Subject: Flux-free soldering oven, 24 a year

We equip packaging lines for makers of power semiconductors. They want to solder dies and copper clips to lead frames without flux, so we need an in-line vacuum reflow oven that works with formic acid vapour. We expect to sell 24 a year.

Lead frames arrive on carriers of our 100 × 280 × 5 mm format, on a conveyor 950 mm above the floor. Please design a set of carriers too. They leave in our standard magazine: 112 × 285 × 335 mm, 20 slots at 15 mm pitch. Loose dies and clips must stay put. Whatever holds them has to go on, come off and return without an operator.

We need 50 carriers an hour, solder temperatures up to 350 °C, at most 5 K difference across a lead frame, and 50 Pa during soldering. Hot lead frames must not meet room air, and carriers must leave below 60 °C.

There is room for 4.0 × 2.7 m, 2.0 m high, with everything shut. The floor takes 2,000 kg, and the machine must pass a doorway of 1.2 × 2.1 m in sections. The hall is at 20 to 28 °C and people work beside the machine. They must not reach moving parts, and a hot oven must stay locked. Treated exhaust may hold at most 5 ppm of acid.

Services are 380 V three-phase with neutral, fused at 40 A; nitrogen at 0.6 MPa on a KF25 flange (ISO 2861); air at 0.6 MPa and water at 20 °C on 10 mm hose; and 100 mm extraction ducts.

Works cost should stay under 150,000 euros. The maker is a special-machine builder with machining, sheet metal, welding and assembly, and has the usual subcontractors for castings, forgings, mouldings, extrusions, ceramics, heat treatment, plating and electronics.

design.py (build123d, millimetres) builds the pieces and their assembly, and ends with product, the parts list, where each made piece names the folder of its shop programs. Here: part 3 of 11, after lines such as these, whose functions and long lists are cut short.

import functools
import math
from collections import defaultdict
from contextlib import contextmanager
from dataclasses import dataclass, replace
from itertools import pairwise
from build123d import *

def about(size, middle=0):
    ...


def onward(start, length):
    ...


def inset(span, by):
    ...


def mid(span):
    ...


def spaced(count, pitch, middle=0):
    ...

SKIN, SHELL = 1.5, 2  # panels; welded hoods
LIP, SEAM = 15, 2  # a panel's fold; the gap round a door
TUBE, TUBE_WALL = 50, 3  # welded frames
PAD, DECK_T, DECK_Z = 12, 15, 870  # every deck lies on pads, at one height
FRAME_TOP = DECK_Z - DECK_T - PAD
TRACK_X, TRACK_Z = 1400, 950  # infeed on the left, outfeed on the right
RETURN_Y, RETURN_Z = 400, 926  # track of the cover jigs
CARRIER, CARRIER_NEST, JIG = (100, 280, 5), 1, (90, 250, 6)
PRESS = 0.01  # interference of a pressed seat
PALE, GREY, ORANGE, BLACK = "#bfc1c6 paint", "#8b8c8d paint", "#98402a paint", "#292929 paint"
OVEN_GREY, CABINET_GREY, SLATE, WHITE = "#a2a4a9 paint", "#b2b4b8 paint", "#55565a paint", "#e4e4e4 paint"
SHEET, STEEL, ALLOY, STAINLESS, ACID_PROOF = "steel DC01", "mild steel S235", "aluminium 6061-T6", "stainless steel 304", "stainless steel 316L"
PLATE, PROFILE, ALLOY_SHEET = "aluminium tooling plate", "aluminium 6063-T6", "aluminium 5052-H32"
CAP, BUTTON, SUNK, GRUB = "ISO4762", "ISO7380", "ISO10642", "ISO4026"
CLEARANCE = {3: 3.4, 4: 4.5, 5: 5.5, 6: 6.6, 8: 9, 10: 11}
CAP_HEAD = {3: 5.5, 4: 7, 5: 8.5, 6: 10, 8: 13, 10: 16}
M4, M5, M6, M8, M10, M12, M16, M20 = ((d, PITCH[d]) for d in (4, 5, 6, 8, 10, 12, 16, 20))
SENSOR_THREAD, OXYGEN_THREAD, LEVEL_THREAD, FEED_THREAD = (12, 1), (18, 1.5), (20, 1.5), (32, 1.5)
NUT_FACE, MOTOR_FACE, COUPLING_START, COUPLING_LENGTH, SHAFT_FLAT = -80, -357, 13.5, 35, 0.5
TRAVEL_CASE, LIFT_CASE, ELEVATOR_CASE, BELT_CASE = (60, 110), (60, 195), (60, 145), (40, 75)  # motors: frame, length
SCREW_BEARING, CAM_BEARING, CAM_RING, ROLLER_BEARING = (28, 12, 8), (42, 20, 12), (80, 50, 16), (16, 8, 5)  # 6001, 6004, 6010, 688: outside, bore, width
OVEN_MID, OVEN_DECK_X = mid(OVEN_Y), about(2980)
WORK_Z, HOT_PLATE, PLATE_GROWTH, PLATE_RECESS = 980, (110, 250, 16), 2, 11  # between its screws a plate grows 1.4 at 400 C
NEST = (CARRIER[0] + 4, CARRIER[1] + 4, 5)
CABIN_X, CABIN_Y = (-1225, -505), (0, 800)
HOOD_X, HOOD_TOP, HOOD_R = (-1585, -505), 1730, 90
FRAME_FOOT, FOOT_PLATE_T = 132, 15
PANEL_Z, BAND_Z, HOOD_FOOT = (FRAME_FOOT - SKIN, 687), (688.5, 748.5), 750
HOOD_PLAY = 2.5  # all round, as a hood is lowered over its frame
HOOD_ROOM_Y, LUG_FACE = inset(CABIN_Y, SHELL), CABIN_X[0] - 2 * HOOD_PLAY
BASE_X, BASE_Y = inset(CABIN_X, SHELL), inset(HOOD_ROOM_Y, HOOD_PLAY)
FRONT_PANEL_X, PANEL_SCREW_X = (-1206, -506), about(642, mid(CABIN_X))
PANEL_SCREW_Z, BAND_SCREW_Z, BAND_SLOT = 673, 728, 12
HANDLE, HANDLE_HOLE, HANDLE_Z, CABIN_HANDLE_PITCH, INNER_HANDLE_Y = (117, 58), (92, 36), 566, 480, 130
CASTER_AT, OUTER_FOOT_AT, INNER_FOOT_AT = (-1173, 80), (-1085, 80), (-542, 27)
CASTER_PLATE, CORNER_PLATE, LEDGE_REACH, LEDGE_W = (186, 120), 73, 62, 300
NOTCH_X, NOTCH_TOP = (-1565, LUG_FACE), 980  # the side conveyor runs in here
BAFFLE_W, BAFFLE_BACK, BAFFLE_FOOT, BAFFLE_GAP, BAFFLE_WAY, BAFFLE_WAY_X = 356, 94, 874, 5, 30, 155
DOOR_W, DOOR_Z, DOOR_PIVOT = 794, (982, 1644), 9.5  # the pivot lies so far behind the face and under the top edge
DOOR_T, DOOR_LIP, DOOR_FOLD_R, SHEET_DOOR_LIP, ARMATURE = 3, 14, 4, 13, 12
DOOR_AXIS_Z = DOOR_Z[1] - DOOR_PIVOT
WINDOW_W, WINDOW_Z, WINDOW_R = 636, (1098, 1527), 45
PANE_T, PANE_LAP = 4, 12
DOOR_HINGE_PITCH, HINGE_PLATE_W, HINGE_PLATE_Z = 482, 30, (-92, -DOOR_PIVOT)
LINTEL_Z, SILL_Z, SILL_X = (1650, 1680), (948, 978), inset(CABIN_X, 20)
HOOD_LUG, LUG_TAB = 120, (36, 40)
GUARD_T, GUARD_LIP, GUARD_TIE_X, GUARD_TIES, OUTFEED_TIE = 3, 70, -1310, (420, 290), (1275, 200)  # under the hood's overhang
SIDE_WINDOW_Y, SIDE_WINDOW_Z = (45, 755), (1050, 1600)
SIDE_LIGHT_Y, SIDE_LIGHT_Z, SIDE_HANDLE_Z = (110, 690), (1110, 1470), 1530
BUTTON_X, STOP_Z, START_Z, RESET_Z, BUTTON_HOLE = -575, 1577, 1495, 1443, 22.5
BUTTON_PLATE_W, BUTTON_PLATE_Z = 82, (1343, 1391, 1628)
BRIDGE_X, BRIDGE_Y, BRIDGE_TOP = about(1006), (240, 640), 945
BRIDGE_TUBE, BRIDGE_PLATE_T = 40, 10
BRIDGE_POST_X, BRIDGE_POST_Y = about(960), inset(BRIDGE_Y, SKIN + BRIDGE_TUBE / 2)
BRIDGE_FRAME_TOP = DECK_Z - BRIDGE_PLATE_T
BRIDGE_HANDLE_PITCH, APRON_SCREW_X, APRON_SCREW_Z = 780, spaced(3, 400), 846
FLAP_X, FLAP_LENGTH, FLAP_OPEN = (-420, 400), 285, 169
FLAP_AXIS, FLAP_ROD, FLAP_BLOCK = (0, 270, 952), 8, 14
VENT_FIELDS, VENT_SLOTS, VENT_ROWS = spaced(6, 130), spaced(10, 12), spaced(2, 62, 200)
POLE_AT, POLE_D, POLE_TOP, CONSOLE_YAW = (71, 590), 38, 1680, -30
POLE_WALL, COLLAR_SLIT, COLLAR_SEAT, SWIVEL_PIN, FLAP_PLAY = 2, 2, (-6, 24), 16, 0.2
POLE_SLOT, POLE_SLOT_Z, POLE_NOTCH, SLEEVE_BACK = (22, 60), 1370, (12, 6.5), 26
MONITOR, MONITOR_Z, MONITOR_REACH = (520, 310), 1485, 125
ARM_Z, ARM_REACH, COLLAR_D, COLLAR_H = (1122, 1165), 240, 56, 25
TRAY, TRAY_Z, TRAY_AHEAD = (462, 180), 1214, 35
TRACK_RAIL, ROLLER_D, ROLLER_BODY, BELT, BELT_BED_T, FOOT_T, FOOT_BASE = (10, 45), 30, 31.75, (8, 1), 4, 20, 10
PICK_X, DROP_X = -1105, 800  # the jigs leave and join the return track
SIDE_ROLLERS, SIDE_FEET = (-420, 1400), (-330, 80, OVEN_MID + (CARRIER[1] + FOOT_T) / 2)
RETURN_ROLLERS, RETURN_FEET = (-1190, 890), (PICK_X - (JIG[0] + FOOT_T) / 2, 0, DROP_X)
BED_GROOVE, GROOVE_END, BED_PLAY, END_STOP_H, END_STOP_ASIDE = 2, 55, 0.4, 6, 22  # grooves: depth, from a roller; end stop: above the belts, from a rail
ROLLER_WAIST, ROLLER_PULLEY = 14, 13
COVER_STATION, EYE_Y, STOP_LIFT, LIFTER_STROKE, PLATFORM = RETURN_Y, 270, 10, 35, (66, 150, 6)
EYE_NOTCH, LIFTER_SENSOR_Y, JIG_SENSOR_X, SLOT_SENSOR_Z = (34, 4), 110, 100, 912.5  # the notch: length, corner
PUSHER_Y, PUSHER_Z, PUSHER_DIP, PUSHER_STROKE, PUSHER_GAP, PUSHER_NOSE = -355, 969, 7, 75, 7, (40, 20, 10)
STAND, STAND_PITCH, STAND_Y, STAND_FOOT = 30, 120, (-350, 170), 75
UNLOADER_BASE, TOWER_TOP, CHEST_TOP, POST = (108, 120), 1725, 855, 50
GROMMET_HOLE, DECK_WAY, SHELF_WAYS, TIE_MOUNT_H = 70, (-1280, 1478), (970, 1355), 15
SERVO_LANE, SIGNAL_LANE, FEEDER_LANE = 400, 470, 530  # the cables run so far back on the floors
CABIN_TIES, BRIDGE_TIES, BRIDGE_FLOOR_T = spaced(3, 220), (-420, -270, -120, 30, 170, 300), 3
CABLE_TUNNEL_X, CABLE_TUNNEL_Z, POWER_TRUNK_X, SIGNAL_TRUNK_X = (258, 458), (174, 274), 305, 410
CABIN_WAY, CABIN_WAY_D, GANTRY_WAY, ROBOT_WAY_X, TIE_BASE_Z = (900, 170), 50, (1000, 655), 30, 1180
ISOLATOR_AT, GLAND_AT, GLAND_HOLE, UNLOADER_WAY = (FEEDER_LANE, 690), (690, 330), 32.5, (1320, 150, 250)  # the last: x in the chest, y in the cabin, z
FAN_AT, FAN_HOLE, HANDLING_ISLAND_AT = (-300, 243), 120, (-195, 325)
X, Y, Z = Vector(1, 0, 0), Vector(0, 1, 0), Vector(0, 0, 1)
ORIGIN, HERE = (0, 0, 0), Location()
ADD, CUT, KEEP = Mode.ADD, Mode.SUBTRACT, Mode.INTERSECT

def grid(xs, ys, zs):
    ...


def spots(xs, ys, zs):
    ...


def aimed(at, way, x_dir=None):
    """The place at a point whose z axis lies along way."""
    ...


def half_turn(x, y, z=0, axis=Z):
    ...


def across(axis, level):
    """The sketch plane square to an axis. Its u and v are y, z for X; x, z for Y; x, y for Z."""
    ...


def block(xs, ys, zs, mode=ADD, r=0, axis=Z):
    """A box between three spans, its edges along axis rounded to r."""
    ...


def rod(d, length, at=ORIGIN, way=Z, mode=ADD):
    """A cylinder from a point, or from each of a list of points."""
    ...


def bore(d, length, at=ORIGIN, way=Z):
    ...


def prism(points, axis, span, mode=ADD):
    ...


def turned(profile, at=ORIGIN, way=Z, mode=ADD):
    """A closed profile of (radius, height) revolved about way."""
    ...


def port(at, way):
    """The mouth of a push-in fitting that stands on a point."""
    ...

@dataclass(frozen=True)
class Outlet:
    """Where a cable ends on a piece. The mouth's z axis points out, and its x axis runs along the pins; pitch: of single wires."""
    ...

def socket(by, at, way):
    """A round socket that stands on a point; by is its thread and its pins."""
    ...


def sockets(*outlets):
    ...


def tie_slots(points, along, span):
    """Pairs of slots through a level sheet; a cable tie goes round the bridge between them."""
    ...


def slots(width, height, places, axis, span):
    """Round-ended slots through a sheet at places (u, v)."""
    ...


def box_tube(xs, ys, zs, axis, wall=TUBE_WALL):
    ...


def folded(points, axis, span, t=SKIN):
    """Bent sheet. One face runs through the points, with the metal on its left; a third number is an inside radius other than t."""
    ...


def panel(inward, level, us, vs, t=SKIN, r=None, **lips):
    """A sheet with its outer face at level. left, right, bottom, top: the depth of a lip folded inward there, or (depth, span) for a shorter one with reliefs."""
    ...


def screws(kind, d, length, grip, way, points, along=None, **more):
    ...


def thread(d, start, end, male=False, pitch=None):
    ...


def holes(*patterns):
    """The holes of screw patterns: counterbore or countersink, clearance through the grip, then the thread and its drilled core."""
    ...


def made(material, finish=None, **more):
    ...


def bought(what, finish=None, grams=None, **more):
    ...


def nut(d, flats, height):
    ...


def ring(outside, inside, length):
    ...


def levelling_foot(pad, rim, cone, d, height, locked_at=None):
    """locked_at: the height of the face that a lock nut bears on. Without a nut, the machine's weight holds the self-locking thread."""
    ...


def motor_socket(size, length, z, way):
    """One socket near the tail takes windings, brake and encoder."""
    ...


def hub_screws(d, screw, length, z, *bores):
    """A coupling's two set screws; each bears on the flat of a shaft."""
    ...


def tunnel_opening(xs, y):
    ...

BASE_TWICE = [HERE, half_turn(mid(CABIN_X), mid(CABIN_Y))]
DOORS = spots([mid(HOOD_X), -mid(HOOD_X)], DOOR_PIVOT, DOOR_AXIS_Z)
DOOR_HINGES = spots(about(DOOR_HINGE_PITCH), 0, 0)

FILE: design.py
CABIN_POST_X, CABIN_POST_Y = inset(BASE_X, TUBE / 2), inset(BASE_Y, TUBE / 2)
PANEL_FACE, SIDE_FACE, LUG_Y = BASE_Y[0] - SKIN, BASE_X[0] - SKIN, inset(HOOD_ROOM_Y, HOOD_LUG / 2)
DECK_EYES = spots(inset(BASE_X, 75), inset(BASE_Y, 75), DECK_Z)

CABIN_DECK_SCREWS = screws(CAP, 10, 25, DECK_T, -Z, grid(CABIN_POST_X, CABIN_POST_Y, DECK_Z))
FRONT_PANEL_SCREWS = screws(BUTTON, 5, 10, SKIN, Y, grid(PANEL_SCREW_X, PANEL_FACE, PANEL_SCREW_Z))
FRONT_LIP_SCREWS = screws(BUTTON, 5, 10, SKIN, Z, grid(mid(CABIN_X), BASE_Y[0] + 14, PANEL_Z[0]))
FRONT_BAND_SCREWS = screws(BUTTON, 5, 10, SKIN, Y, grid(PANEL_SCREW_X, PANEL_FACE, BAND_SCREW_Z))
HOOD_SCREWS = screws(BUTTON, 6, 12, SHELL, X, grid(CABIN_X[0], LUG_Y, FRAME_TOP - TUBE / 2))
LUG_SCREWS = screws(BUTTON, 6, 12, SHELL, -Z, grid(BASE_X[0] + 15, LUG_Y, DECK_Z + SHELL), deep=SHELL + DECK_T + 1)
DOOR_LEAF_SCREWS = screws(SUNK, 4, 12, 4 + DOOR_T, Y, grid(0, -DOOR_PIVOT - 4, inset(HINGE_PLATE_Z, 15)))
DOOR_BLOCK_SCREWS = screws(CAP, 5, 25, LINTEL_Z[0] - DOOR_AXIS_Z + 3, Z, grid(0, (19, 33), -3))
DOOR_SWITCH_SCREWS = screws(CAP, 4, 30, 22, -Z, grid(about(60), POST / 2 - SKIN - ARMATURE, 22))
CABIN_SWITCH, ARMATURE_SEAT = Pos(mid(SILL_X), LIP, SILL_Z[1]), Pos(0, 0, 7)
SIDE_WINDOW_SCREWS = screws(BUTTON, 4, 10, SKIN, -X, grid(HOOD_X[1] + SKIN, inset(SIDE_WINDOW_Y, 10), inset(SIDE_WINDOW_Z, 60)))
BUTTON_HOLES = grid(BUTTON_X, -SKIN, (STOP_Z, START_Z, RESET_Z))
STOP_SOCKET, BUTTON_SOCKET, SWITCH_SOCKET = socket("M12 4", (0, 0, -48), -Z), socket("M12 4", (0, 0, -42), -Z), socket("M12 5", (0, 25, 11), Y)
CABIN_FLOOR = FRAME_FOOT + TUBE + SKIN
CABIN_MOUNTS = [spots([hand * (CABIN_WAY[0] + x) for x in (-170, 250)], CABIN_WAY[1], DECK_Z) for hand in (-1, 1)]  # for the hood's cables, and the conveyor's


def handle_holes(us, z, axis, span):
    for u in us:
        opening = about(HANDLE_HOLE[0], u)
        block(*((opening, span) if axis == Y else (span, opening)), about(HANDLE_HOLE[1], z), CUT, 2, axis)


def cabin_post(x):
    with BuildPart() as part:
        box_tube(about(TUBE, x), about(TUBE, CABIN_POST_Y[0]), (FRAME_FOOT, FRAME_TOP), Z)
        holes(FRONT_PANEL_SCREWS, FRONT_BAND_SCREWS)
    return part.part


@made(STEEL, GREY)
def make_cabin_post_left():
    return cabin_post(CABIN_POST_X[0])


@made(STEEL, GREY)
def make_cabin_post_right():
    return cabin_post(CABIN_POST_X[1])


@made(STEEL, GREY)
def make_cabin_front_rail():
    with BuildPart() as part:
        box_tube(inset(BASE_X, TUBE), onward(BASE_Y[0], TUBE), onward(FRAME_FOOT, TUBE), X)
        holes(FRONT_LIP_SCREWS)
    return part.part


@made(STEEL, GREY)
def make_cabin_side_rail():
    with BuildPart() as part:
        box_tube(onward(BASE_X[0], TUBE), inset(BASE_Y, TUBE), (FRAME_TOP - TUBE, FRAME_TOP), Y)
        holes(HOOD_SCREWS)
    return part.part


@made(STEEL, CABINET_GREY)
def make_caster_plate():
    with BuildPart() as part:
        block(onward(BASE_X[0], CASTER_PLATE[0]), onward(BASE_Y[0], CASTER_PLATE[1]), onward(FRAME_FOOT, -FOOT_PLATE_T), r=6)
        bore(M20[0], FOOT_PLATE_T, (*OUTER_FOOT_AT, FRAME_FOOT), -Z)
        bore(M16[0], FOOT_PLATE_T, (*CASTER_AT, FRAME_FOOT), -Z)
    return part.part


@bought("levelling foot M20 x 125, pad 90", "zinc steel", 750, threads=[thread(20, (0, 0, 45), (0, 0, 150), True)])
def make_cabin_foot():
    return levelling_foot(90, 13, 25, 20, 150)


def caster(wheel, width, height):
    """The wheel hangs 2 clear of the floor once the feet are down. It rolls and swivels only in transport, and is drawn in one with its fork"""
    axle = wheel / 2 + 2
    with BuildPart() as part:
        prism([(-34, height), (-34, height - 14), (0, axle - 14, 8), (32, axle - 14, 8), (34, height)], X, about(width + 14))
        block(about(width + 2), about(200), (0, height - 8), CUT)
        rod(12, width + 14, (-width / 2 - 7, 16, axle), X)
        turned([(0, 0), (wheel / 2, 0, 0.4 * width), (wheel / 2, width, 0.4 * width), (0, width)], (-width / 2, 16, axle), X)
        rod(16, 12, (0, 0, height))
    return part.part


@bought("swivel caster 100 x 60, stem M16, 300 kg", "blackened steel", 1400, threads=[thread(16, (0, 0, 117), (0, 0, 129), True)])
def make_caster():
    return caster(100, 60, FRAME_FOOT - FOOT_PLATE_T)


def front_panel(xs):
    with BuildPart() as part:
        panel(Y, PANEL_FACE, xs, PANEL_Z, top=(LIP, inset(BASE_X, TUBE + 5)), bottom=(25, about(320, mid(CABIN_X))))
        handle_holes(about(CABIN_HANDLE_PITCH, mid(xs)), HANDLE_Z, Y, onward(PANEL_FACE, SKIN))
        slots(16, CLEARANCE[5], [(x, PANEL_SCREW_Z) for x in PANEL_SCREW_X], Y, onward(PANEL_FACE, SKIN))
        holes(FRONT_LIP_SCREWS)
    return part.part


@made(SHEET, GREY)
def make_cabin_panel_left():
    return front_panel(FRONT_PANEL_X)


@made(SHEET, GREY)
def make_cabin_panel_right():
    with BuildPart() as part:
        mirror(make_cabin_panel_left(), Plane.YZ.offset(mid(CABIN_X)))
    return part.part


def side_panel():
    xs = onward(SIDE_FACE, SKIN)
    panel(X, SIDE_FACE, BASE_Y, (FRAME_FOOT + 1, BAND_Z[1]))
    slots(70, 6, [(y, z) for y in spaced(3, 85, mid(CABIN_Y)) for z in spaced(6, 16, 540)], X, xs)  # vents
    return xs


@made(SHEET, GREY)
def make_cabin_outer_panel():
    with BuildPart() as part:
        block(side_panel(), inset(BASE_Y, HOOD_LUG + SEAM), (BAND_Z[1], DECK_Z))
    return part.part


@made(SHEET, GREY)
def make_cabin_inner_panel():
    with BuildPart() as part:
        xs = side_panel()
        block(xs, about(320, mid(CABIN_Y)), onward(FRAME_FOOT + BRIDGE_TUBE, 140), CUT, 20, X)  # cables pass to the bridge
        handle_holes([CABIN_Y[1] - INNER_HANDLE_Y], HANDLE_Z, X, xs)
    return part.part


@made(SHEET, GREY)
def make_cabin_rear_panel():
    with BuildPart() as part:
        panel(Y, PANEL_FACE, inset(CABIN_X, 0.5), (FRAME_FOOT + 1, BAND_Z[1]), top=(LIP, inset(BASE_X, TUBE + 5)))
    return part.part


def overhang_guard():
    """Shuts the hood's overhang from below. Its lip is welded to the outer wall, between the hood's lugs; the stop's hose is tied to it"""
    lip_y, zs = inset(BASE_Y, HOOD_LUG + SEAM), onward(DECK_Z, -GUARD_T)
    panel(-Z, DECK_Z, (HOOD_X[0], SIDE_FACE), CABIN_Y, GUARD_T, right=(GUARD_LIP, lip_y))
    for ys in zip(CABIN_Y, lip_y):
        block((LUG_FACE - SEAM, SIDE_FACE), ys, zs, CUT)
    return zs


@made(SHEET, GREY)
def make_outfeed_guard():
    x, y = OUTFEED_TIE
    with BuildPart() as part:
        tie_slots([(-x, CABIN_Y[1] - y)], X, overhang_guard())
    return part.part


@made(SHEET, GREY)
def make_infeed_guard():
    """Notched for the stand"""
    room = STAND / 2 + SEAM
    with BuildPart() as part:
        zs = overhang_guard()
        block(inset(about(STAND_PITCH, -TRACK_X), -room), inset(STAND_Y, -room), zs, CUT, GUARD_T)
        tie_slots(grid(GUARD_TIE_X, GUARD_TIES, 0), Y, zs)
    return part.part


@made(SHEET, GREY)
def make_cabin_mains_panel():
    """The unload cabin's outer wall, with the holes for isolator, mains gland and the unloader's cables"""
    with BuildPart() as part:
        add(make_cabin_outer_panel())
        for d, (y, z) in ((BUTTON_HOLE, ISOLATOR_AT), (GLAND_HOLE, GLAND_AT), (GROMMET_HOLE, UNLOADER_WAY[1:])):
            bore(d, SKIN, (SIDE_FACE, CABIN_Y[1] - y, z), X)
    return part.part


@made(SHEET, GREY)
def make_cabin_floor():
    """Lies on the side rails; x runs from the cabin's middle"""
    zs = onward(CABIN_FLOOR, -SKIN)
    with BuildPart() as part:
        block(about(CABIN_POST_X[1] - CABIN_POST_X[0]), inset(BASE_Y, TUBE + 0.5), zs)
        tie_slots(grid(CABIN_TIES, (SERVO_LANE, SIGNAL_LANE, FEEDER_LANE), 0), X, zs)
    return part.part


def band_slots(row, face):
    """Upright slots let the bands be set in one line."""
    slots(CLEARANCE[row.d], BAND_SLOT, [(place.position.X, place.position.Z) for place in row.places], Y, onward(face, SKIN))


@made(SHEET, ORANGE)
def make_cabin_band():
    lip = (10, inset(BASE_X, TUBE + 5))
    with BuildPart() as part:
        panel(Y, PANEL_FACE, inset(CABIN_X, 0.5), BAND_Z, top=lip, bottom=lip)
        band_slots(FRONT_BAND_SCREWS, PANEL_FACE)
    return part.part


@bought("recessed snap-in handle 117 x 58", "#a4a4a4 plastic", 35, material="ABS")
def make_recessed_handle():
    """The panel's face is y = 0."""
    xs, zs = about(HANDLE_HOLE[0] - 0.2), about(HANDLE_HOLE[1] - 0.2)
    with BuildPart() as part:
        block(about(HANDLE[0]), (-2, 0), about(HANDLE[1]), r=3, axis=Y)
        block(xs, (0, 20), zs, r=2, axis=Y)
        for z, side in zip(zs, (-1, 1)):
            prism([(SKIN, z), (SKIN, z + side * 0.6), (8, z)], X, about(40))
        block(about(85), (-2, 18), about(28), CUT, 2, Y)
    return part.part


def hood_wall():
    """The flat front or back of a hood; the wrap is welded between the two."""
    return [(HOOD_X[0], DECK_Z), (LUG_FACE, DECK_Z), (LUG_FACE, HOOD_FOOT), (HOOD_X[1], HOOD_FOOT), (HOOD_X[1], HOOD_TOP, HOOD_R), (HOOD_X[0], HOOD_TOP, HOOD_R)]


@made(SHEET, PALE)
def make_hood_face():
    with BuildPart() as part:
        prism(hood_wall(), Y, (0, SHELL))
        block(NOTCH_X, (0, SHELL), (DECK_Z, NOTCH_TOP), CUT)
        block(about(DOOR_W + 2 * SEAM, mid(HOOD_X)), (0, SHELL), inset(DOOR_Z, -SEAM), CUT)
        bore(BUTTON_HOLE, SKIN + SHELL, BUTTON_HOLES, Y)
    return part.part


@made(SHEET, PALE)
def make_hood_back():
    ys = onward(CABIN_Y[1], -SHELL)
    with BuildPart() as part:
        prism(hood_wall(), Y, ys)
        block(about(140, -TRACK_X), ys, (DECK_Z, TRACK_Z + 20), CUT)
        block(about(WINDOW_W + 40, mid(HOOD_X)), ys, inset(WINDOW_Z, -20), CUT, WINDOW_R, Y)
    return part.part


@made(SHEET, PALE)
def make_hood_wrap():
    wall, r = onward(HOOD_X[1], -SHELL), HOOD_R - SHELL
    with BuildPart() as part:
        folded([(HOOD_X[1], HOOD_FOOT), (HOOD_X[1], HOOD_TOP, r), (HOOD_X[0], HOOD_TOP, r), (HOOD_X[0], DECK_Z)], Y, HOOD_ROOM_Y, SHELL)
        block(wall, inset(SIDE_WINDOW_Y, 22), inset(SIDE_WINDOW_Z, 22), CUT, 10, X)
        block(wall, about(290, RETURN_Y), (HOOD_FOOT, RETURN_Z + 15), CUT)  # the return conveyor passes
        holes(HOOD_SCREWS.on(BASE_TWICE[1]), SIDE_WINDOW_SCREWS)
    return part.part


@made(SHEET, PALE)
def make_hood_lug():
    """It stands clear of the frame. Its tab lies on the deck, slotted for what the weldments differ by."""
    with BuildPart() as part:
        panel(X, LUG_FACE, about(HOOD_LUG, LUG_Y[0]), (HOOD_FOOT, DECK_Z + SHELL), SHELL, top=(LUG_TAB[0], about(LUG_TAB[1], LUG_Y[0])))
        slots(CLEARANCE[6] + 4 * HOOD_PLAY, CLEARANCE[6], [tuple(LUG_SCREWS.places[0].position)[:2]], Z, onward(DECK_Z, SHELL))
    return part.part


@made(SHEET, SLATE)
def make_notch_baffle():
    """Boxes the hood's notch in: a carrier passes, and no hand reaches the grippers. x runs from the track's middle"""
    depth, ys = NOTCH_TOP - BAFFLE_FOOT, onward(BAFFLE_BACK, -SKIN)
    side = (depth, (SHELL, BAFFLE_BACK - 2 * SKIN - 0.5))
    with BuildPart() as part:
        panel(-Z, NOTCH_TOP, about(BAFFLE_W), (SHELL, BAFFLE_BACK), left=side, right=side, top=depth)
        block(about(2 * (INFEED.half + TRACK_RAIL[0] + BAFFLE_GAP)), ys, (BAFFLE_FOOT, RAIL_TOP + BAFFLE_GAP), CUT)
        for x in about(2 * BAFFLE_WAY_X):
            block(about(BAFFLE_WAY, x), ys, about(2 * BAFFLE_WAY, DECK_Z), CUT, 8, Y)
    return part.part


def hood_bar(xs, zs, *patterns):
    with BuildPart() as part:
        box_tube(xs, onward(SHELL, TUBE), zs, X)
        holes(*patterns)
    return part.part


@made(STEEL, PALE)
def make_door_lintel():
    return hood_bar(inset(HOOD_X, 20), LINTEL_Z, DOOR_BLOCK_SCREWS.on(*DOOR_HINGES).on(DOORS[0]))


@made(STEEL, PALE)
def make_door_sill():
    return hood_bar(SILL_X, SILL_Z, DOOR_SWITCH_SCREWS.on(CABIN_SWITCH))


@made(ALLOY_SHEET, BLACK)
def make_cabin_door():
    """The origin is the middle of its hinge line."""
    zs = [z - DOOR_AXIS_Z for z in DOOR_Z]
    side = (DOOR_LIP, (zs[0] + DOOR_T + DOOR_FOLD_R + 0.5, -25))
    with BuildPart() as part:
        panel(Y, -DOOR_PIVOT, about(DOOR_W), zs, DOOR_T, DOOR_FOLD_R, left=side, right=side, bottom=DOOR_LIP)
        block(about(WINDOW_W), onward(-DOOR_PIVOT, DOOR_T), [z - DOOR_AXIS_Z for z in WINDOW_Z], CUT, WINDOW_R, Y)
        holes(DOOR_LEAF_SCREWS.on(*DOOR_HINGES))
    return part.part


@made(STEEL, "zinc steel")
def make_door_armature():
    """Square bar on a door's back; the interlock's magnet holds its face y = 0"""
    with BuildPart() as part:
        block(about(76), (-ARMATURE, 0), (0, ARMATURE))
    return part.part


def pane(width, height, r):
    with BuildPart() as part:
        block(about(width + 2 * PANE_LAP), about(height + 2 * PANE_LAP), (0, PANE_T), r=r + PANE_LAP)
    return part.part


@made("acrylic", "smoked clear")
def make_cabin_pane():
    return pane(WINDOW_W, WINDOW_Z[1] - WINDOW_Z[0], WINDOW_R)


@made("acrylic", "smoked clear")
def make_side_pane():
    return pane(SIDE_LIGHT_Y[1] - SIDE_LIGHT_Y[0], SIDE_LIGHT_Z[1] - SIDE_LIGHT_Z[0], WINDOW_R)


@made(SHEET, BLACK)
def make_rear_window_frame():
    ys = onward(CABIN_Y[1], SKIN)
    with BuildPart() as part:
        block(about(DOOR_W, mid(HOOD_X)), ys, (SILL_Z[0], LINTEL_Z[1]), r=3, axis=Y)
        block(about(WINDOW_W, mid(HOOD_X)), ys, WINDOW_Z, CUT, WINDOW_R, Y)
        block(about(140, -TRACK_X), ys, (DECK_Z, TRACK_Z + 20), CUT)
    return part.part


@made(SHEET, CABINET_GREY)
def make_side_window_frame():
    xs = onward(HOOD_X[1], SKIN)
    with BuildPart() as part:
        block(xs, SIDE_WINDOW_Y, SIDE_WINDOW_Z, r=3, axis=X)
        block(xs, SIDE_LIGHT_Y, SIDE_LIGHT_Z, CUT, WINDOW_R, X)
        handle_holes(inset(SIDE_LIGHT_Y, 70), SIDE_HANDLE_Z, X, xs)
        holes(SIDE_WINDOW_SCREWS)
    return part.part


TORQUE_HINGE = "concealed torque hinge 10 N m"  # a level door weighs 12 N m on its two hinges


@bought(TORQUE_HINGE, "zinc steel", 130)
def make_door_hinge_block():
    with BuildPart() as part:
        block(about(HINGE_PLATE_W), (12, 42), (-3, LINTEL_Z[0] - DOOR_AXIS_Z))
        block(about(13.8), (0, 12), about(6))
        rod(12, 13.8, (-6.9, 0, 0), X)
        bore(6.04, 14, (-7, 0, 0), X)
        holes(DOOR_BLOCK_SCREWS)
    return part.part


@bought(TORQUE_HINGE, "zinc steel", 110, threads=replace(DOOR_LEAF_SCREWS, deep=DOOR_LEAF_SCREWS.length).threads())
def make_door_hinge_leaf():
    with BuildPart() as part:
        block(about(HINGE_PLATE_W), onward(DOOR_T - DOOR_PIVOT, 5), (HINGE_PLATE_Z[0], 0))
        rod(12, HINGE_PLATE_W, (-HINGE_PLATE_W / 2, 0, 0), X)
        block(about(14), about(16), about(16), CUT)
        rod(6, 14, (-7, 0, 0), X)
        holes(DOOR_LEAF_SCREWS)
    return part.part


@made(ALLOY_SHEET, WHITE)
def make_hinge_plate():
    with BuildPart() as part:
        block(about(HINGE_PLATE_W), onward(-DOOR_PIVOT, -4), HINGE_PLATE_Z, r=2, axis=Y)
        holes(DOOR_LEAF_SCREWS)
    return part.part


@bought("magnetic guard-locking interlock switch 250 N, permanent magnet, released by 24 V 5 W", "black plastic", 120)
def make_door_switch():
    """The door shuts on its face y = 0"""
    with BuildPart() as part:
        block(about(80), (0, 25), (0, 22), r=2)
        sockets(SWITCH_SOCKET)
        holes(DOOR_SWITCH_SCREWS)
    return part.part


@made(SHEET, PALE)
def make_button_plate():
    (left, right), (low, high, top) = about(BUTTON_PLATE_W, BUTTON_X), BUTTON_PLATE_Z
    with BuildPart() as part:
        prism([(left, low, 2), (right, high, 2), (right, top, 2), (left, top, 2)], Y, (-SKIN, 0))
        bore(BUTTON_HOLE, SKIN, BUTTON_HOLES, Y)
    return part.part


BUTTON_THREAD = [thread(22, ORIGIN, (0, 0, -20), True, 1.5)]


@bought("guard ring 90 for a 22 mm emergency stop", "#c4221f plastic", 40, material="PC")
def make_stop_guard():
    with BuildPart() as part:
        turned([(BUTTON_HOLE / 2, 0), (40, 0), (45, 36, 1), (38, 36, 1), (35, 2), (BUTTON_HOLE / 2, 2)])
        block(about(78), about(100), (0, 40), KEEP)
    return part.part


@bought("legend collar 60 for a 22 mm emergency stop", "#4a4a4a plastic", 8, material="PC")
def make_stop_collar():
    return ring(60, BUTTON_HOLE, 2)


@bought("emergency stop button 22 mm, mushroom 40, latching, 2 NC 24 V", "#e02424 plastic", 70, threads=BUTTON_THREAD)
def make_emergency_stop():
    with BuildPart() as part:
        turned([(0, -48), (10, -48), (10, -20), (11, -20), (11, 0), (15, 0), (15, 10), (10, 10), (10, 17), (20, 17), (20, 28, 4), (0, 30)])
        sockets(STOP_SOCKET)
    return part.part


def push_button():
    with BuildPart() as part:
        turned([(0, -42), (10, -42), (10, -20), (11, -20), (11, 0), (13.5, 0), (13.5, 5, 1), (11, 5), (11, 8, 1.5), (0, 8)])
        sockets(BUTTON_SOCKET)
    return part.part


@bought("lit push button 22 mm, green, 1 NO 24 V", "#62b022 plastic", 35, threads=BUTTON_THREAD)
def make_start_button():
    return push_button()


@bought("lit push button 22 mm, blue, 1 NO 24 V", "#2585c8 plastic", 35, threads=BUTTON_THREAD)
def make_reset_button():
    return push_button()


@bought("panel nut M22 x 1.5", "black plastic", 4, threads=[thread(22, ORIGIN, (0, 0, 6), pitch=1.5)])
def make_button_nut():
    return nut(22, 28, 6)


# ==== Bridge and console ====
BRIDGE_TWICE = [HERE, half_turn(0, mid(BRIDGE_Y))]
BRIDGE_BAY = inset(BRIDGE_POST_X, BRIDGE_TUBE / 2)
FLAP = Pos(*FLAP_AXIS) * Rot(FLAP_OPEN, 0, 0)
FLAP_BLOCKS = spots(inset(FLAP_X, FLAP_BLOCK / 2), *FLAP_AXIS[1:])
FLAP_DROP = BRIDGE_TOP - FLAP_AXIS[2]
CONSOLE = Pos(*POLE_AT) * Rot(0, 0, CONSOLE_YAW)
TRAY_PIVOT = CONSOLE * Pos(0, -ARM_REACH, 0)
MONITOR_BACK = 45 - MONITOR_REACH
POLE_BORE = POLE_D - 2 * POLE_WALL
MONITOR_SWING = round(math.degrees(math.acos(2 * POLE_NOTCH[0] / POLE_BORE) - math.asin(M6[0] / POLE_BORE)), 1)
TRAY_SWING = round(math.degrees(math.acos((TRAY[1] / 2 - TRAY_AHEAD + POLE_D / 2) / ARM_REACH)))  # until its rear edge meets the pole
MONITOR_VIDEO, MONITOR_POWER = (Outlet(by, aimed((x, MONITOR_BACK, MONITOR_Z + 75), Y)) for by, x in (("HDMI", -65), ("barrel", -95)))

LEDGE_SCREWS = screws(CAP, 6, 30, FOOT_PLATE_T, Z, grid(BRIDGE_POST_X[0], about(160, mid(CABIN_Y)), FRAME_FOOT - FOOT_PLATE_T))
BRIDGE_PANEL_SCREWS = screws(BUTTON, 5, 10, SKIN, Y, grid(BRIDGE_POST_X, BRIDGE_Y[0], PANEL_SCREW_Z))
BRIDGE_LIP_SCREWS = screws(BUTTON, 5, 10, SKIN, Z, grid(0, BRIDGE_Y[0] + 16, PANEL_Z[0]))
BRIDGE_BAND_SCREWS = screws(BUTTON, 5, 10, SKIN, Y, grid(BRIDGE_POST_X, BRIDGE_Y[0], (BAND_SCREW_Z - 30, BAND_SCREW_Z)))
APRON_SCREWS = screws(BUTTON, 5, 10, SKIN, Y, grid(APRON_SCREW_X, BRIDGE_Y[0], APRON_SCREW_Z))
BRIDGE_PLATE_SCREWS = screws(CAP, 6, 20, BRIDGE_PLATE_T, -Z, grid((-40, 130), BRIDGE_POST_Y, DECK_Z))
POLE_SCREWS = screws(CAP, 6, 16, 8, -Z, grid(about(60), about(60), DECK_Z + 8), deep=20)
FLAP_BLOCK_SCREWS = screws(BUTTON, 4, 10, SKIN, Z, grid(0, (10, 20), FLAP_DROP - SKIN))
VESA_SCREWS = screws(CAP, 4, 12, 5, -Y, grid(about(100), MONITOR_BACK + 5, about(100, MONITOR_Z)))  # VESA 100
VESA_PLATE_SCREWS = screws(SUNK, 5, 16, 5, Y, grid(0, MONITOR_BACK, about(36, MONITOR_Z)))
COLLAR_SCREWS = screws(CAP, 4, 16, 7, X, grid(*COLLAR_SEAT, COLLAR_H / 2), sunk=20)
MONITOR_STOP_SCREW = screws(GRUB, 6, 10, 0, -Y, [(0, SLEEVE_BACK - 0.5, MONITOR_Z)], sunk=1)
TRAY_SCREWS = screws(SUNK, 3, 16, 3, -Z, grid(0, (-50, 5), TRAY_Z + 3))
TRAY_PIVOT_SCREWS = screws(BUTTON, 6, 12, 2, Z, grid(0, 0, ARM_Z[0] - 2.1))

@made(STEEL, CABINET_GREY)
def make_bridge_ledge():
    """Welded under a cabin's inner side: it takes two feet and carries the bridge."""
    zs = onward(FRAME_FOOT, -FOOT_PLATE_T)
    with BuildPart() as part:
        block(onward(BASE_X[1], -CORNER_PLATE), BASE_Y, zs, r=6)
        block((BASE_X[1] - TUBE, BASE_X[1] + LEDGE_REACH), about(LEDGE_W, mid(CABIN_Y)), zs, r=6)
        bore(M20[0], FOOT_PLATE_T, grid(INNER_FOOT_AT[0], inset(CABIN_Y, INNER_FOOT_AT[1]), FRAME_FOOT), -Z)
        holes(LEDGE_SCREWS)
    return part.part


@made(STEEL, GREY)
def make_bridge_post():
    with BuildPart() as part:
        box_tube(about(BRIDGE_TUBE, BRIDGE_POST_X[0]), about(BRIDGE_TUBE, BRIDGE_POST_Y[0]), (FRAME_FOOT, BRIDGE_FRAME_TOP), Z)
        holes(BRIDGE_PANEL_SCREWS, BRIDGE_BAND_SCREWS, BACKPLATE_SCREWS.on(BRIDGE_TWICE[1]))
    return part.part


def bridge_rail(z, *patterns):
    with BuildPart() as part:
        box_tube(BRIDGE_BAY, about(BRIDGE_TUBE, BRIDGE_POST_Y[0]), onward(z, BRIDGE_TUBE), X)
        holes(*patterns)
    return part.part


@made(STEEL, GREY)
def make_bridge_bottom_rail():
    return bridge_rail(FRAME_FOOT, BRIDGE_LIP_SCREWS)


@made(STEEL, GREY)
def make_bridge_top_rail():
    return bridge_rail(BRIDGE_FRAME_TOP - BRIDGE_TUBE, APRON_SCREWS, BRIDGE_PLATE_SCREWS.on(*BRIDGE_TWICE))


@made(STEEL, GREY)
def make_bridge_cross_rail():
    with BuildPart() as part:
        box_tube(about(BRIDGE_TUBE, BRIDGE_POST_X[0]), inset(BRIDGE_POST_Y, BRIDGE_TUBE / 2), onward(FRAME_FOOT, BRIDGE_TUBE), Y)
        holes(LEDGE_SCREWS)
    return part.part


@made(ALLOY, "aluminium")
def make_bridge_plate():
    """Carries the pole and the middle of the return conveyor"""
    with BuildPart() as part:
        block((-55, 145), inset(BRIDGE_Y, 4), (BRIDGE_FRAME_TOP, DECK_Z), r=5)
        bore(28, BRIDGE_PLATE_T, (*POLE_AT, BRIDGE_FRAME_TOP))
        holes(BRIDGE_PLATE_SCREWS, POLE_SCREWS.on(Pos(*POLE_AT)), RETURN.foot_screws())
    return part.part


@made(SHEET, GREY)
def make_bridge_panel():
    ys = onward(BRIDGE_Y[0], SKIN)
    with BuildPart() as part:
        panel(Y, BRIDGE_Y[0], inset(BRIDGE_X, 2), PANEL_Z, top=(LIP, inset(BRIDGE_BAY, 5)), bottom=(25, inset(BRIDGE_BAY, 25)))
        handle_holes(about(BRIDGE_HANDLE_PITCH), HANDLE_Z, Y, ys)
        slots(16, CLEARANCE[5], [(x, PANEL_SCREW_Z) for x in BRIDGE_POST_X], Y, ys)
        holes(BRIDGE_LIP_SCREWS)
    return part.part


@made(SHEET, GREY)
def make_bridge_rear_panel():
    """Drawn at the front, and turned half round"""
    with BuildPart() as part:
        panel(Y, BRIDGE_Y[0], inset(BRIDGE_X, 2), (FRAME_FOOT + 1, BAND_Z[1]), top=(LIP, inset(BRIDGE_BAY, 5)))
        tunnel_opening([-x for x in CABLE_TUNNEL_X[::-1]], BRIDGE_Y[0])
        block(about(FAN_HOLE, -FAN_AT[0]), onward(BRIDGE_Y[0], SKIN), about(FAN_HOLE, FAN_AT[1]), CUT, 2, Y)
    return part.part


@made(SHEET, ORANGE)
def make_bridge_band():
    lip = (10, inset(BRIDGE_BAY, 5))
    with BuildPart() as part:
        panel(Y, BRIDGE_Y[0], inset(BRIDGE_X, 2), BAND_Z, top=lip, bottom=lip)
        band_slots(BRIDGE_BAND_SCREWS, BRIDGE_Y[0])
    return part.part


@made(SHEET, PALE)
def make_bridge_cover():
    (front, back), top = BRIDGE_Y, onward(BRIDGE_TOP, -SKIN)
    with BuildPart() as part:
        folded([(back, HOOD_FOOT), (back, BRIDGE_TOP), (front, BRIDGE_TOP), (front, HOOD_FOOT)], X, inset(BRIDGE_X, 2))
        block(inset(FLAP_X, 25), (FLAP_AXIS[1] + 10, FLAP_AXIS[1] + FLAP_LENGTH - 15), top, CUT, 10)  # hatch over the jigs
        bore(POLE_D + 2, SKIN, (*POLE_AT, BRIDGE_TOP), -Z)
        slots(24, CLEARANCE[5], [(x, APRON_SCREW_Z) for x in APRON_SCREW_X], Y, BRIDGE_Y)
        holes(FLAP_BLOCK_SCREWS.on(*FLAP_BLOCKS))
    return part.part


@made(ALLOY_SHEET, SLATE)
def make_flap():
    """A shallow vented tray, drawn shut about its hinge line; light enough to need no stay."""
    top = FLAP_ROD / 2 + SHELL
    depth, zs = top - FLAP_DROP, onward(top, -SHELL)
    side = (depth, (32, FLAP_LENGTH - 2 * SHELL - 0.5))
    with BuildPart() as part:
        panel(-Z, top, FLAP_X, (-2, FLAP_LENGTH), SHELL, left=side, right=side, top=depth)
        for x in FLAP_X:
            block(about(2 * FLAP_BLOCK + 0.6, x), (-2, 32), zs, CUT)
        slots(6, 56, [(field + x, y) for field in VENT_FIELDS for x in VENT_SLOTS for y in VENT_ROWS], Z, zs)
    return part.part


@made(ALLOY, SLATE)
def make_flap_rod():
    with BuildPart() as part:
        rod(FLAP_ROD, FLAP_X[1] - FLAP_X[0], (FLAP_X[0], 0, 0), X)
    return part.part


@made("acetal (POM)", "#55565a plastic")
def make_flap_block():
    with BuildPart() as part:
        prism([(-8, FLAP_DROP), (26, FLAP_DROP), (26, 8, 3), (-8, 8, 7)], X, about(FLAP_BLOCK))
        bore(FLAP_ROD + FLAP_PLAY, FLAP_BLOCK, (-FLAP_BLOCK / 2, 0, 0), X)
        holes(FLAP_BLOCK_SCREWS)
    return part.part


@bought("FOOT 10x4")
def make_flap_bumper():
    with BuildPart() as part:
        rod(10, 4, way=-Z)
    return part.part


@made(STAINLESS)
def make_pole_flange():
    with BuildPart() as part:
        block(about(80), about(80), onward(DECK_Z, 8), r=8)
        bore(28, 8, (0, 0, DECK_Z))
        holes(POLE_SCREWS)
    return part.part


@made(STAINLESS, "chrome")
def make_pole():
    foot = DECK_Z + 8
    with BuildPart() as part:
        rod(POLE_D, POLE_TOP - 2 - foot, (0, 0, foot))
        bore(POLE_BORE, POLE_TOP, (0, 0, foot))
        slots(*POLE_SLOT, [(0, POLE_SLOT_Z)], Y, (0, POLE_D))  # the monitor's cables come out behind it
        block(about(POLE_D), (POLE_NOTCH[0], POLE_D), about(POLE_NOTCH[1], MONITOR_Z), CUT)  # the sleeve's stop screw swings here
    return part.part


@bought("ribbed tube plug 38", "#c8c8c8 plastic", 8, material="LDPE")
def make_pole_cap():
    """Its three ribs are 35 across when free; drawn pressed in"""
    root, tip = POLE_BORE / 2 - 1, POLE_BORE / 2 + 0.02
    ribs = [corner for z in spaced(3, 4, -7) for corner in ((root, z), (tip, z + 1), (tip, z + 2), (root, z + 2))]
    with BuildPart() as part:
        turned([(0, 0), (14, 0), (14, -12), (root, -12), *ribs, (root, 0), (POLE_D / 2, 0), (POLE_D / 2, 2, 1), (0, 2)])
    return part.part


@made(ALLOY, "aluminium")
def make_pole_collar():
    """Slit, and drawn shut on the pole; a sleeve turns on top of it."""
    with BuildPart() as part:
        rod(COLLAR_D + 4, COLLAR_H)
        bore(POLE_D, COLLAR_H)
        block(about(COLLAR_SLIT), (0, COLLAR_D), (0, COLLAR_H), CUT)
        block((-COLLAR_D, COLLAR_SEAT[0]), (COLLAR_SEAT[1], COLLAR_D), about(CAP_HEAD[COLLAR_SCREWS.d] + 1, COLLAR_H / 2), CUT)
        holes(COLLAR_SCREWS)
    return part.part


@made(ALLOY, "aluminium")
def make_keyboard_arm():
    height, foot = ARM_Z[1] - ARM_Z[0], ARM_Z[0]
    with BuildPart() as part:
        rod(COLLAR_D - 6, height, (0, 0, foot))
        rod(36, height, (0, -ARM_REACH, foot))
        block(about(22), (-ARM_REACH, 0), ARM_Z)
        fillet([edge for edge in part.edges().filter_by(Axis.Z) if abs(abs(edge.center().X) - 11) < 0.01], 10)
        bore(POLE_D + 0.1, height, (0, 0, foot))
        bore(SWIVEL_PIN, height, (0, -ARM_REACH, foot))
    return part.part


@made(ALLOY, "aluminium")
def make_tray_swivel():
    with BuildPart() as part:
        prism([(16, ARM_Z[1]), (16, TRAY_Z), (-60, TRAY_Z), (-60, ARM_Z[1] + 14, 14), (-16, ARM_Z[1])], X, about(32))
        rod(SWIVEL_PIN - 0.05, ARM_Z[1] - ARM_Z[0] + 0.1, (0, 0, ARM_Z[1]), -Z)
        holes(TRAY_SCREWS, TRAY_PIVOT_SCREWS)
    return part.part


@made(STAINLESS)
def make_swivel_washer():
    return ring(26, CLEARANCE[6], 2)


@made(ALLOY_SHEET, WHITE)
def make_keyboard_tray():
    with BuildPart() as part:
        panel(Z, TRAY_Z, about(TRAY[0]), about(TRAY[1], -TRAY_AHEAD), 3, bottom=(17, (-225, 140)), top=(17, (-225, 140)))
        holes(TRAY_SCREWS)
    return part.part


@bought("compact wireless keyboard 360 x 135, with its own cells", "#dcdcdc plastic", 480)
def make_keyboard():
    with BuildPart() as part:
        prism([(-67, 0), (68, 0), (68, 17, 2), (-67, 10, 2)], X, about(360))
        for number, y in enumerate(spaced(6, 20)):
            with Locations(*grid(spaced(17, 20), y, 11.5 + number)):
                Box(17, 17, 7)
    return part.part


@bought("wireless mouse, with its own cell", "#303030 plastic", 90)
def make_mouse():
    with BuildPart() as part:
        prism([(-55, 0), (55, 0), (55, 16), (-10, 44, 70), (-55, 18)], X, about(62))
        block(about(60), about(108), (0, 45), KEEP, 28)
        prism([(-30.5, 0), (30.5, 0), (30.5, 38, 24), (-30.5, 38, 24)], Y, about(110), KEEP)
    return part.part


@made(ALLOY, "aluminium")
def make_monitor_sleeve():
    with BuildPart() as part:
        prism([(-15, MONITOR_BACK + 5), (15, MONITOR_BACK + 5), (28, SLEEVE_BACK, 22), (-28, SLEEVE_BACK, 22)], Z, about(60, MONITOR_Z))
        bore(POLE_D + 0.1, 60, (0, 0, MONITOR_Z - 30))
        holes(VESA_PLATE_SCREWS, MONITOR_STOP_SCREW)
    return part.part


@made(ALLOY_SHEET, BLACK)
def make_monitor_plate():
    with BuildPart() as part:
        block(about(120), onward(MONITOR_BACK, 5), about(120, MONITOR_Z), r=8, axis=Y)
        holes(VESA_SCREWS, VESA_PLATE_SCREWS)
    return part.part


@bought("23 inch monitor, VESA 100, 24 V 25 W", "#1f1f1f plastic", 3200, threads=VESA_SCREWS.threads())
def make_monitor():
    xs, zs = about(MONITOR[0]), about(MONITOR[1], MONITOR_Z)
    with BuildPart() as part:
        block(xs, onward(-MONITOR_REACH, 16), zs, r=4, axis=Y)
        with BuildSketch(across(Y, 16 - MONITOR_REACH)), Locations((0, MONITOR_Z)):
            RectangleRounded(MONITOR[0] - 20, MONITOR[1] - 20, 10)
        with BuildSketch(across(Y, MONITOR_BACK)), Locations((0, MONITOR_Z)):
            RectangleRounded(300, 190, 30)
        loft()
        block(inset(xs, 6), onward(-MONITOR_REACH, 1), (zs[0] + 16, zs[1] - 6), CUT)
        holes(VESA_SCREWS)
    return part.part


# ==== Conveyors: x across the track, y along it ====
@dataclass(frozen=True)
class Conveyor:
    """half: from the middle to a rail; bolts: from the middle to a foot's screw; stop_foot: the foot that the work runs against. The motor sits at the far roller."""

    name: str
    place: Location
    half: float
    top: float
    rollers: tuple
    feet: tuple
    bolts: float
    motor_side: int
    stop_foot: float = None

    @property
    def axle(self):
        return self.top - BELT[1] - ROLLER_D / 2

    @property
    def bed_z(self):
        return self.top - BELT[1] - BELT_BED_T, self.top - BELT[1]

    @property
    def groove(self):
        """In each rail, for the bed's edge: its spans along y and z."""
        return inset(self.rollers, GROOVE_END), onward(self.bed_z[0], BELT_BED_T + BED_PLAY)

    @property
    def motor_end(self):
        return self.place * Pos(0, self.rollers[1], self.axle) * Rot(0, 0, 90 - 90 * self.motor_side)

    @property
    def flange(self):
        return self.motor_end * Pos(self.half + TRACK_RAIL[0] + SPACER_LENGTH, 0, 0) * Rot(0, 0, 180)

    @property
    def plug_way(self):
        """Where the motor's plug passes the deck."""
        x, y, _ = (self.flange * BELT_SOCKET.mouth).position
        return Vector(x, y, DECK_Z)

    def foot_row(self, ys, length=20, grip=FOOT_BASE):
        return screws(CAP, 6, length, grip, -Z, grid(about(2 * self.bolts), ys, DECK_Z + FOOT_BASE), Y, deep=grip + DECK_T + 1)

    def foot_screws(self, ys=None, *size):
        return self.foot_row(ys or self.feet, *size).on(self.place)

    def bed_screws(self, ys):
        return screws(SUNK, 4, 12, BELT_BED_T, -Z, grid(0, ys, self.bed_z[1]))

    def rail_screws(self, side, ys):
        return screws(BUTTON, 6, 20, TRACK_RAIL[0], X * -side, grid(side * (self.half + TRACK_RAIL[0]), ys, self.axle + 1))


INFEED = Conveyor("infeed", Pos(-TRACK_X, 0, 0), CARRIER[0] / 2 + 0.5, TRACK_Z, SIDE_ROLLERS, SIDE_FEET, STAND_PITCH / 2, 1, SIDE_FEET[-1])
OUTFEED = replace(INFEED, name="outfeed", place=Pos(TRACK_X, 0, 0), motor_side=-1, stop_foot=None)
RETURN = Conveyor("return", Pos(0, RETURN_Y, 0) * Rot(0, 0, -90), JIG[1] / 2 + 0.5, RETURN_Z, RETURN_ROLLERS, RETURN_FEET, JIG[1] / 2 + 18, -1, RETURN_FEET[0])
LIFTERS = [Pos(side * TRACK_X, OVEN_MID, DECK_Z) * Rot(0, 0, 90 * side) for side in (-1, 1)]  # their fittings face the oven's middle
LIFTER_CASE, LIFTER_BORE = 36, 20
LIFTER_AIR = [port(at, Y) for at in grid(0, LIFTER_CASE / 2, (14, 28))]
RAIL_TOP = INFEED.axle + TRACK_RAIL[1] / 2
RAIL_MID = INFEED.half + TRACK_RAIL[0] / 2
STOP_Y, LANDING_Y = about(CARRIER[1] + 6, COVER_STATION), about(NEST[1] + 6, OVEN_MID)
# At the lifters the rails stand back, so that a carrier is lowered between them
LEAD_IN = [(INFEED.half + x, y + side * run) for side, y in zip((-1, 1), LANDING_Y) for x, run in ((BED_GROOVE, 0), (0, 20), (-20, 20))[::side]]
STOP_LENGTH, SPACER_LENGTH, SPACER_SIZE, SPACER_BORE = 30, 40, 44, 30
LIFTER_HEAD = WORK_Z - LIFTER_STROKE - PLATFORM[2] - DECK_Z
PUSHER = Pos(0, PUSHER_Y, PUSHER_Z) * Rot(PUSHER_DIP, 0, 0)
STOP_AIR, PUSHER_AIR = port(ORIGIN, -Z), [port(at, Y) for at in grid(about(18), 120, 8.5)]
BELT_SOCKET, LIFTER_SOCKET = motor_socket(*BELT_CASE, 0, -Z), socket("M8 4", (11.5, LIFTER_CASE / 2, 21), Y)
EYE_SEAT, EYE_Z = INFEED.groove[1][1], TRACK_Z + CARRIER[2] / 2
EYE_SOCKET, PUSHER_SOCKET = socket("M8 3", (INFEED.half + 17, 0, EYE_SEAT), -Z), socket("M8 4", (-21, 100, 8.5), -X)
WORK_SOCKET, SLOT_SOCKET = socket("M8 3", (SENSOR_THREAD[0] / 2, 0, -40), X), socket("M8 3", (0, 0, -30), -Z)
CARRIER_SENSOR, JIG_SENSORS = Pos(0, OVEN_MID + LIFTER_SENSOR_Y, INFEED.bed_z[0]), spots(JIG_SENSOR_X, (PICK_X, DROP_X - 30), RETURN.bed_z[0])
SLOT_SENSOR = aimed((0, FOOT_T / 2, SLOT_SENSOR_Z), -Y)

BELT_MOTOR_SCREWS = screws(CAP, 4, 55, 5 + SPACER_LENGTH, X, [(-5, u, u) for u in about(32.5)], deep=56)
BELT_HUB_SCREWS = hub_screws(4, 5, 24, 0, 8, 8)
STOP_SCREWS = screws(SUNK, 4, 12, BELT_BED_T, -Z, [(u, u, STOP_LENGTH + BELT_BED_T) for u in about(15.5)])
EYE_SCREWS = screws(CAP, 4, 30, 22, -Z, grid(RAIL_MID, 0, EYE_SEAT + 22), sunk=4)
LIFTER_SCREWS = screws(CAP, 5, 25, DECK_T, Z, [(u, u, -DECK_T) for u in about(25.5)])
PLATFORM_SCREWS = screws(SUNK, 4, 12, PLATFORM[2], -Z, grid(about(24), 0, LIFTER_HEAD + PLATFORM[2]))
KNOB_SET_SCREW = screws(GRUB, 4, 5, 0, -Z, [(7, 0, 8.5)], sunk=10, deep=6)
PUSHER_BRIDGE_SCREWS = screws(CAP, 4, 16, 8, -Z, grid(about(2 * RAIL_MID), PUSHER_Y + 60, RAIL_TOP + 8), sunk=20)
PUSHER_SCREWS = screws(CAP, 4, 30, 17, -Z, grid(about(34), 60, 17), deep=40)
PUSHER_NOSE_SCREWS = screws(SUNK, 3, 16, PUSHER_NOSE[2], Z, grid(about(28), -7, 1 - PUSHER_NOSE[2]))


def conveyor_foot(track, end_stop=False):
    """end_stop: a tooth that stands up between the belts."""
    half, base, run = track.half, DECK_Z + FOOT_BASE, track.axle - ROLLER_D / 2
    side = [(track.bolts + 10, DECK_Z), (track.bolts + 10, base), (half - 14, base, 4.5), (half - 14, run + 6, 4.5), (half, run + 6), (half, track.bed_z[0])]
    side += [(half - END_STOP_ASIDE, track.bed_z[0], 4.5), (half - END_STOP_ASIDE, track.top + END_STOP_H, 2)] * end_stop
    with BuildPart() as part:
        prism(side + [(-x, *rest) for x, *rest in side[::-1]], Y, about(FOOT_T))
        holes(track.foot_row(0), track.rail_screws(1, 0), track.rail_screws(-1, 0))
        if not end_stop:
            holes(track.bed_screws(0))
    return part.part


def conveyor_rail(track, *patterns, lead_in=None):
    """The right rail."""
    xs = onward(track.half, TRACK_RAIL[0])
    with BuildPart() as part:
        block(xs, inset(track.rollers, -TRACK_RAIL[1] / 2), about(TRACK_RAIL[1], track.axle))
        block(onward(track.half, BED_GROOVE), *track.groove, CUT, BELT_BED_T / 2, X)
        if lead_in:
            prism(lead_in, Z, (track.bed_z[0], RAIL_TOP), CUT)
        bore(ROLLER_BEARING[0] - PRESS, TRACK_RAIL[0], grid(xs[0], track.rollers, track.axle), X)
        bore(4, TRACK_RAIL[0], grid(xs[0], about(32.5, track.rollers[1]), about(32.5, track.axle)), X)  # the motor goes on either side
        holes(track.rail_screws(1, track.feet), *patterns)
    return part.part


def conveyor_roller(track, waist=0):
    """Its long journal, toward +x, takes the coupling or the hand knob."""
    half, r = track.half, ROLLER_D / 2
    flange = [(waist / 2, half - ROLLER_PULLEY), (ROLLER_BODY / 2, half - ROLLER_PULLEY)] if waist else []
    side = [*flange, (ROLLER_BODY / 2, half - 11), (r, half - 11), (r, half - 1), (5, half - 1), (5, half + 2.5), (4, half + 2.5)]
    short, long = half + TRACK_RAIL[0] - 1, half + TRACK_RAIL[0] + 14
    with BuildPart() as part:
        turned([(0, -short), (4, -short), *[(radius, -x) for radius, x in side[::-1]], *side, (4, long), (0, long)], way=X)
        block((long - 11, long), about(8), onward(4, -SHAFT_FLAT), CUT)
    return part.part


def conveyor_belt(track):
    """Drawn as fitted: stretched by 4 %, it needs no tensioner."""
    with BuildPart() as part:
        for r, mode in ((ROLLER_D / 2 + BELT[1], ADD), (ROLLER_D / 2, CUT)):
            block(about(BELT[0]), inset(track.rollers, -r), about(2 * r, track.axle), mode, r, X)
    return part.part


def belt_bed(track):
    """Its edges lie in the rails' grooves, and a screw on the middle foot keeps it in place. It is notched for the end stop."""
    onto = math.copysign(1, track.stop_foot)
    block(about(2 * track.half - 0.6), inset(track.rollers, ROLLER_D / 2 + 3), track.bed_z)
    block(about(2 * (track.half + BED_GROOVE - BED_PLAY)), inset(track.groove[0], 5), track.bed_z)
    block(about(2 * (track.half - END_STOP_ASIDE + 5)), onward(track.stop_foot - onto * (FOOT_T / 2 + 1), onto * GROOVE_END), track.bed_z, CUT, 2)
    holes(track.bed_screws(track.feet[1]))


@made(ALLOY, "aluminium")
def make_side_conveyor_foot():
    """The one at the magazine takes a sensor."""
    with BuildPart() as part:
        add(conveyor_foot(INFEED))
        bore(SENSOR_THREAD[0], FOOT_T, SLOT_SENSOR.position, -Y)
    return part.part


@made(ALLOY, "aluminium")
def make_return_foot():
    return conveyor_foot(RETURN)


@made(ALLOY, "aluminium")
def make_infeed_stop_foot():
    return conveyor_foot(INFEED, True)


@made(ALLOY, "aluminium")
def make_return_stop_foot():
    return conveyor_foot(RETURN, True)


@made(ALLOY, "aluminium")
def make_side_conveyor_rail():
    with BuildPart() as part:
        add(conveyor_rail(INFEED, EYE_SCREWS.on(Pos(0, EYE_Y, 0)), PUSHER_BRIDGE_SCREWS, lead_in=LEAD_IN))
        block(about(TRACK_RAIL[0], RAIL_MID), about(EYE_NOTCH[0], EYE_Y), onward(EYE_SEAT, 20), CUT, EYE_NOTCH[1], X)
    return part.part


@made(ALLOY, "aluminium")
def make_side_conveyor_rail_left():
    with BuildPart() as part:
        mirror(make_side_conveyor_rail(), Plane.YZ)
    return part.part


@made(ALLOY, "aluminium")
def make_return_rail():
    return conveyor_rail(RETURN)


@made(ALLOY, "aluminium")
def make_return_rail_left():
    with BuildPart() as part:
        mirror(make_return_rail(), Plane.YZ)
    return part.part


@made("stainless steel 303", "stainless steel")
def make_side_conveyor_roller():
    return conveyor_roller(INFEED, ROLLER_WAIST)


@made("stainless steel 303", "stainless steel")
def make_return_roller():
    return conveyor_roller(RETURN)
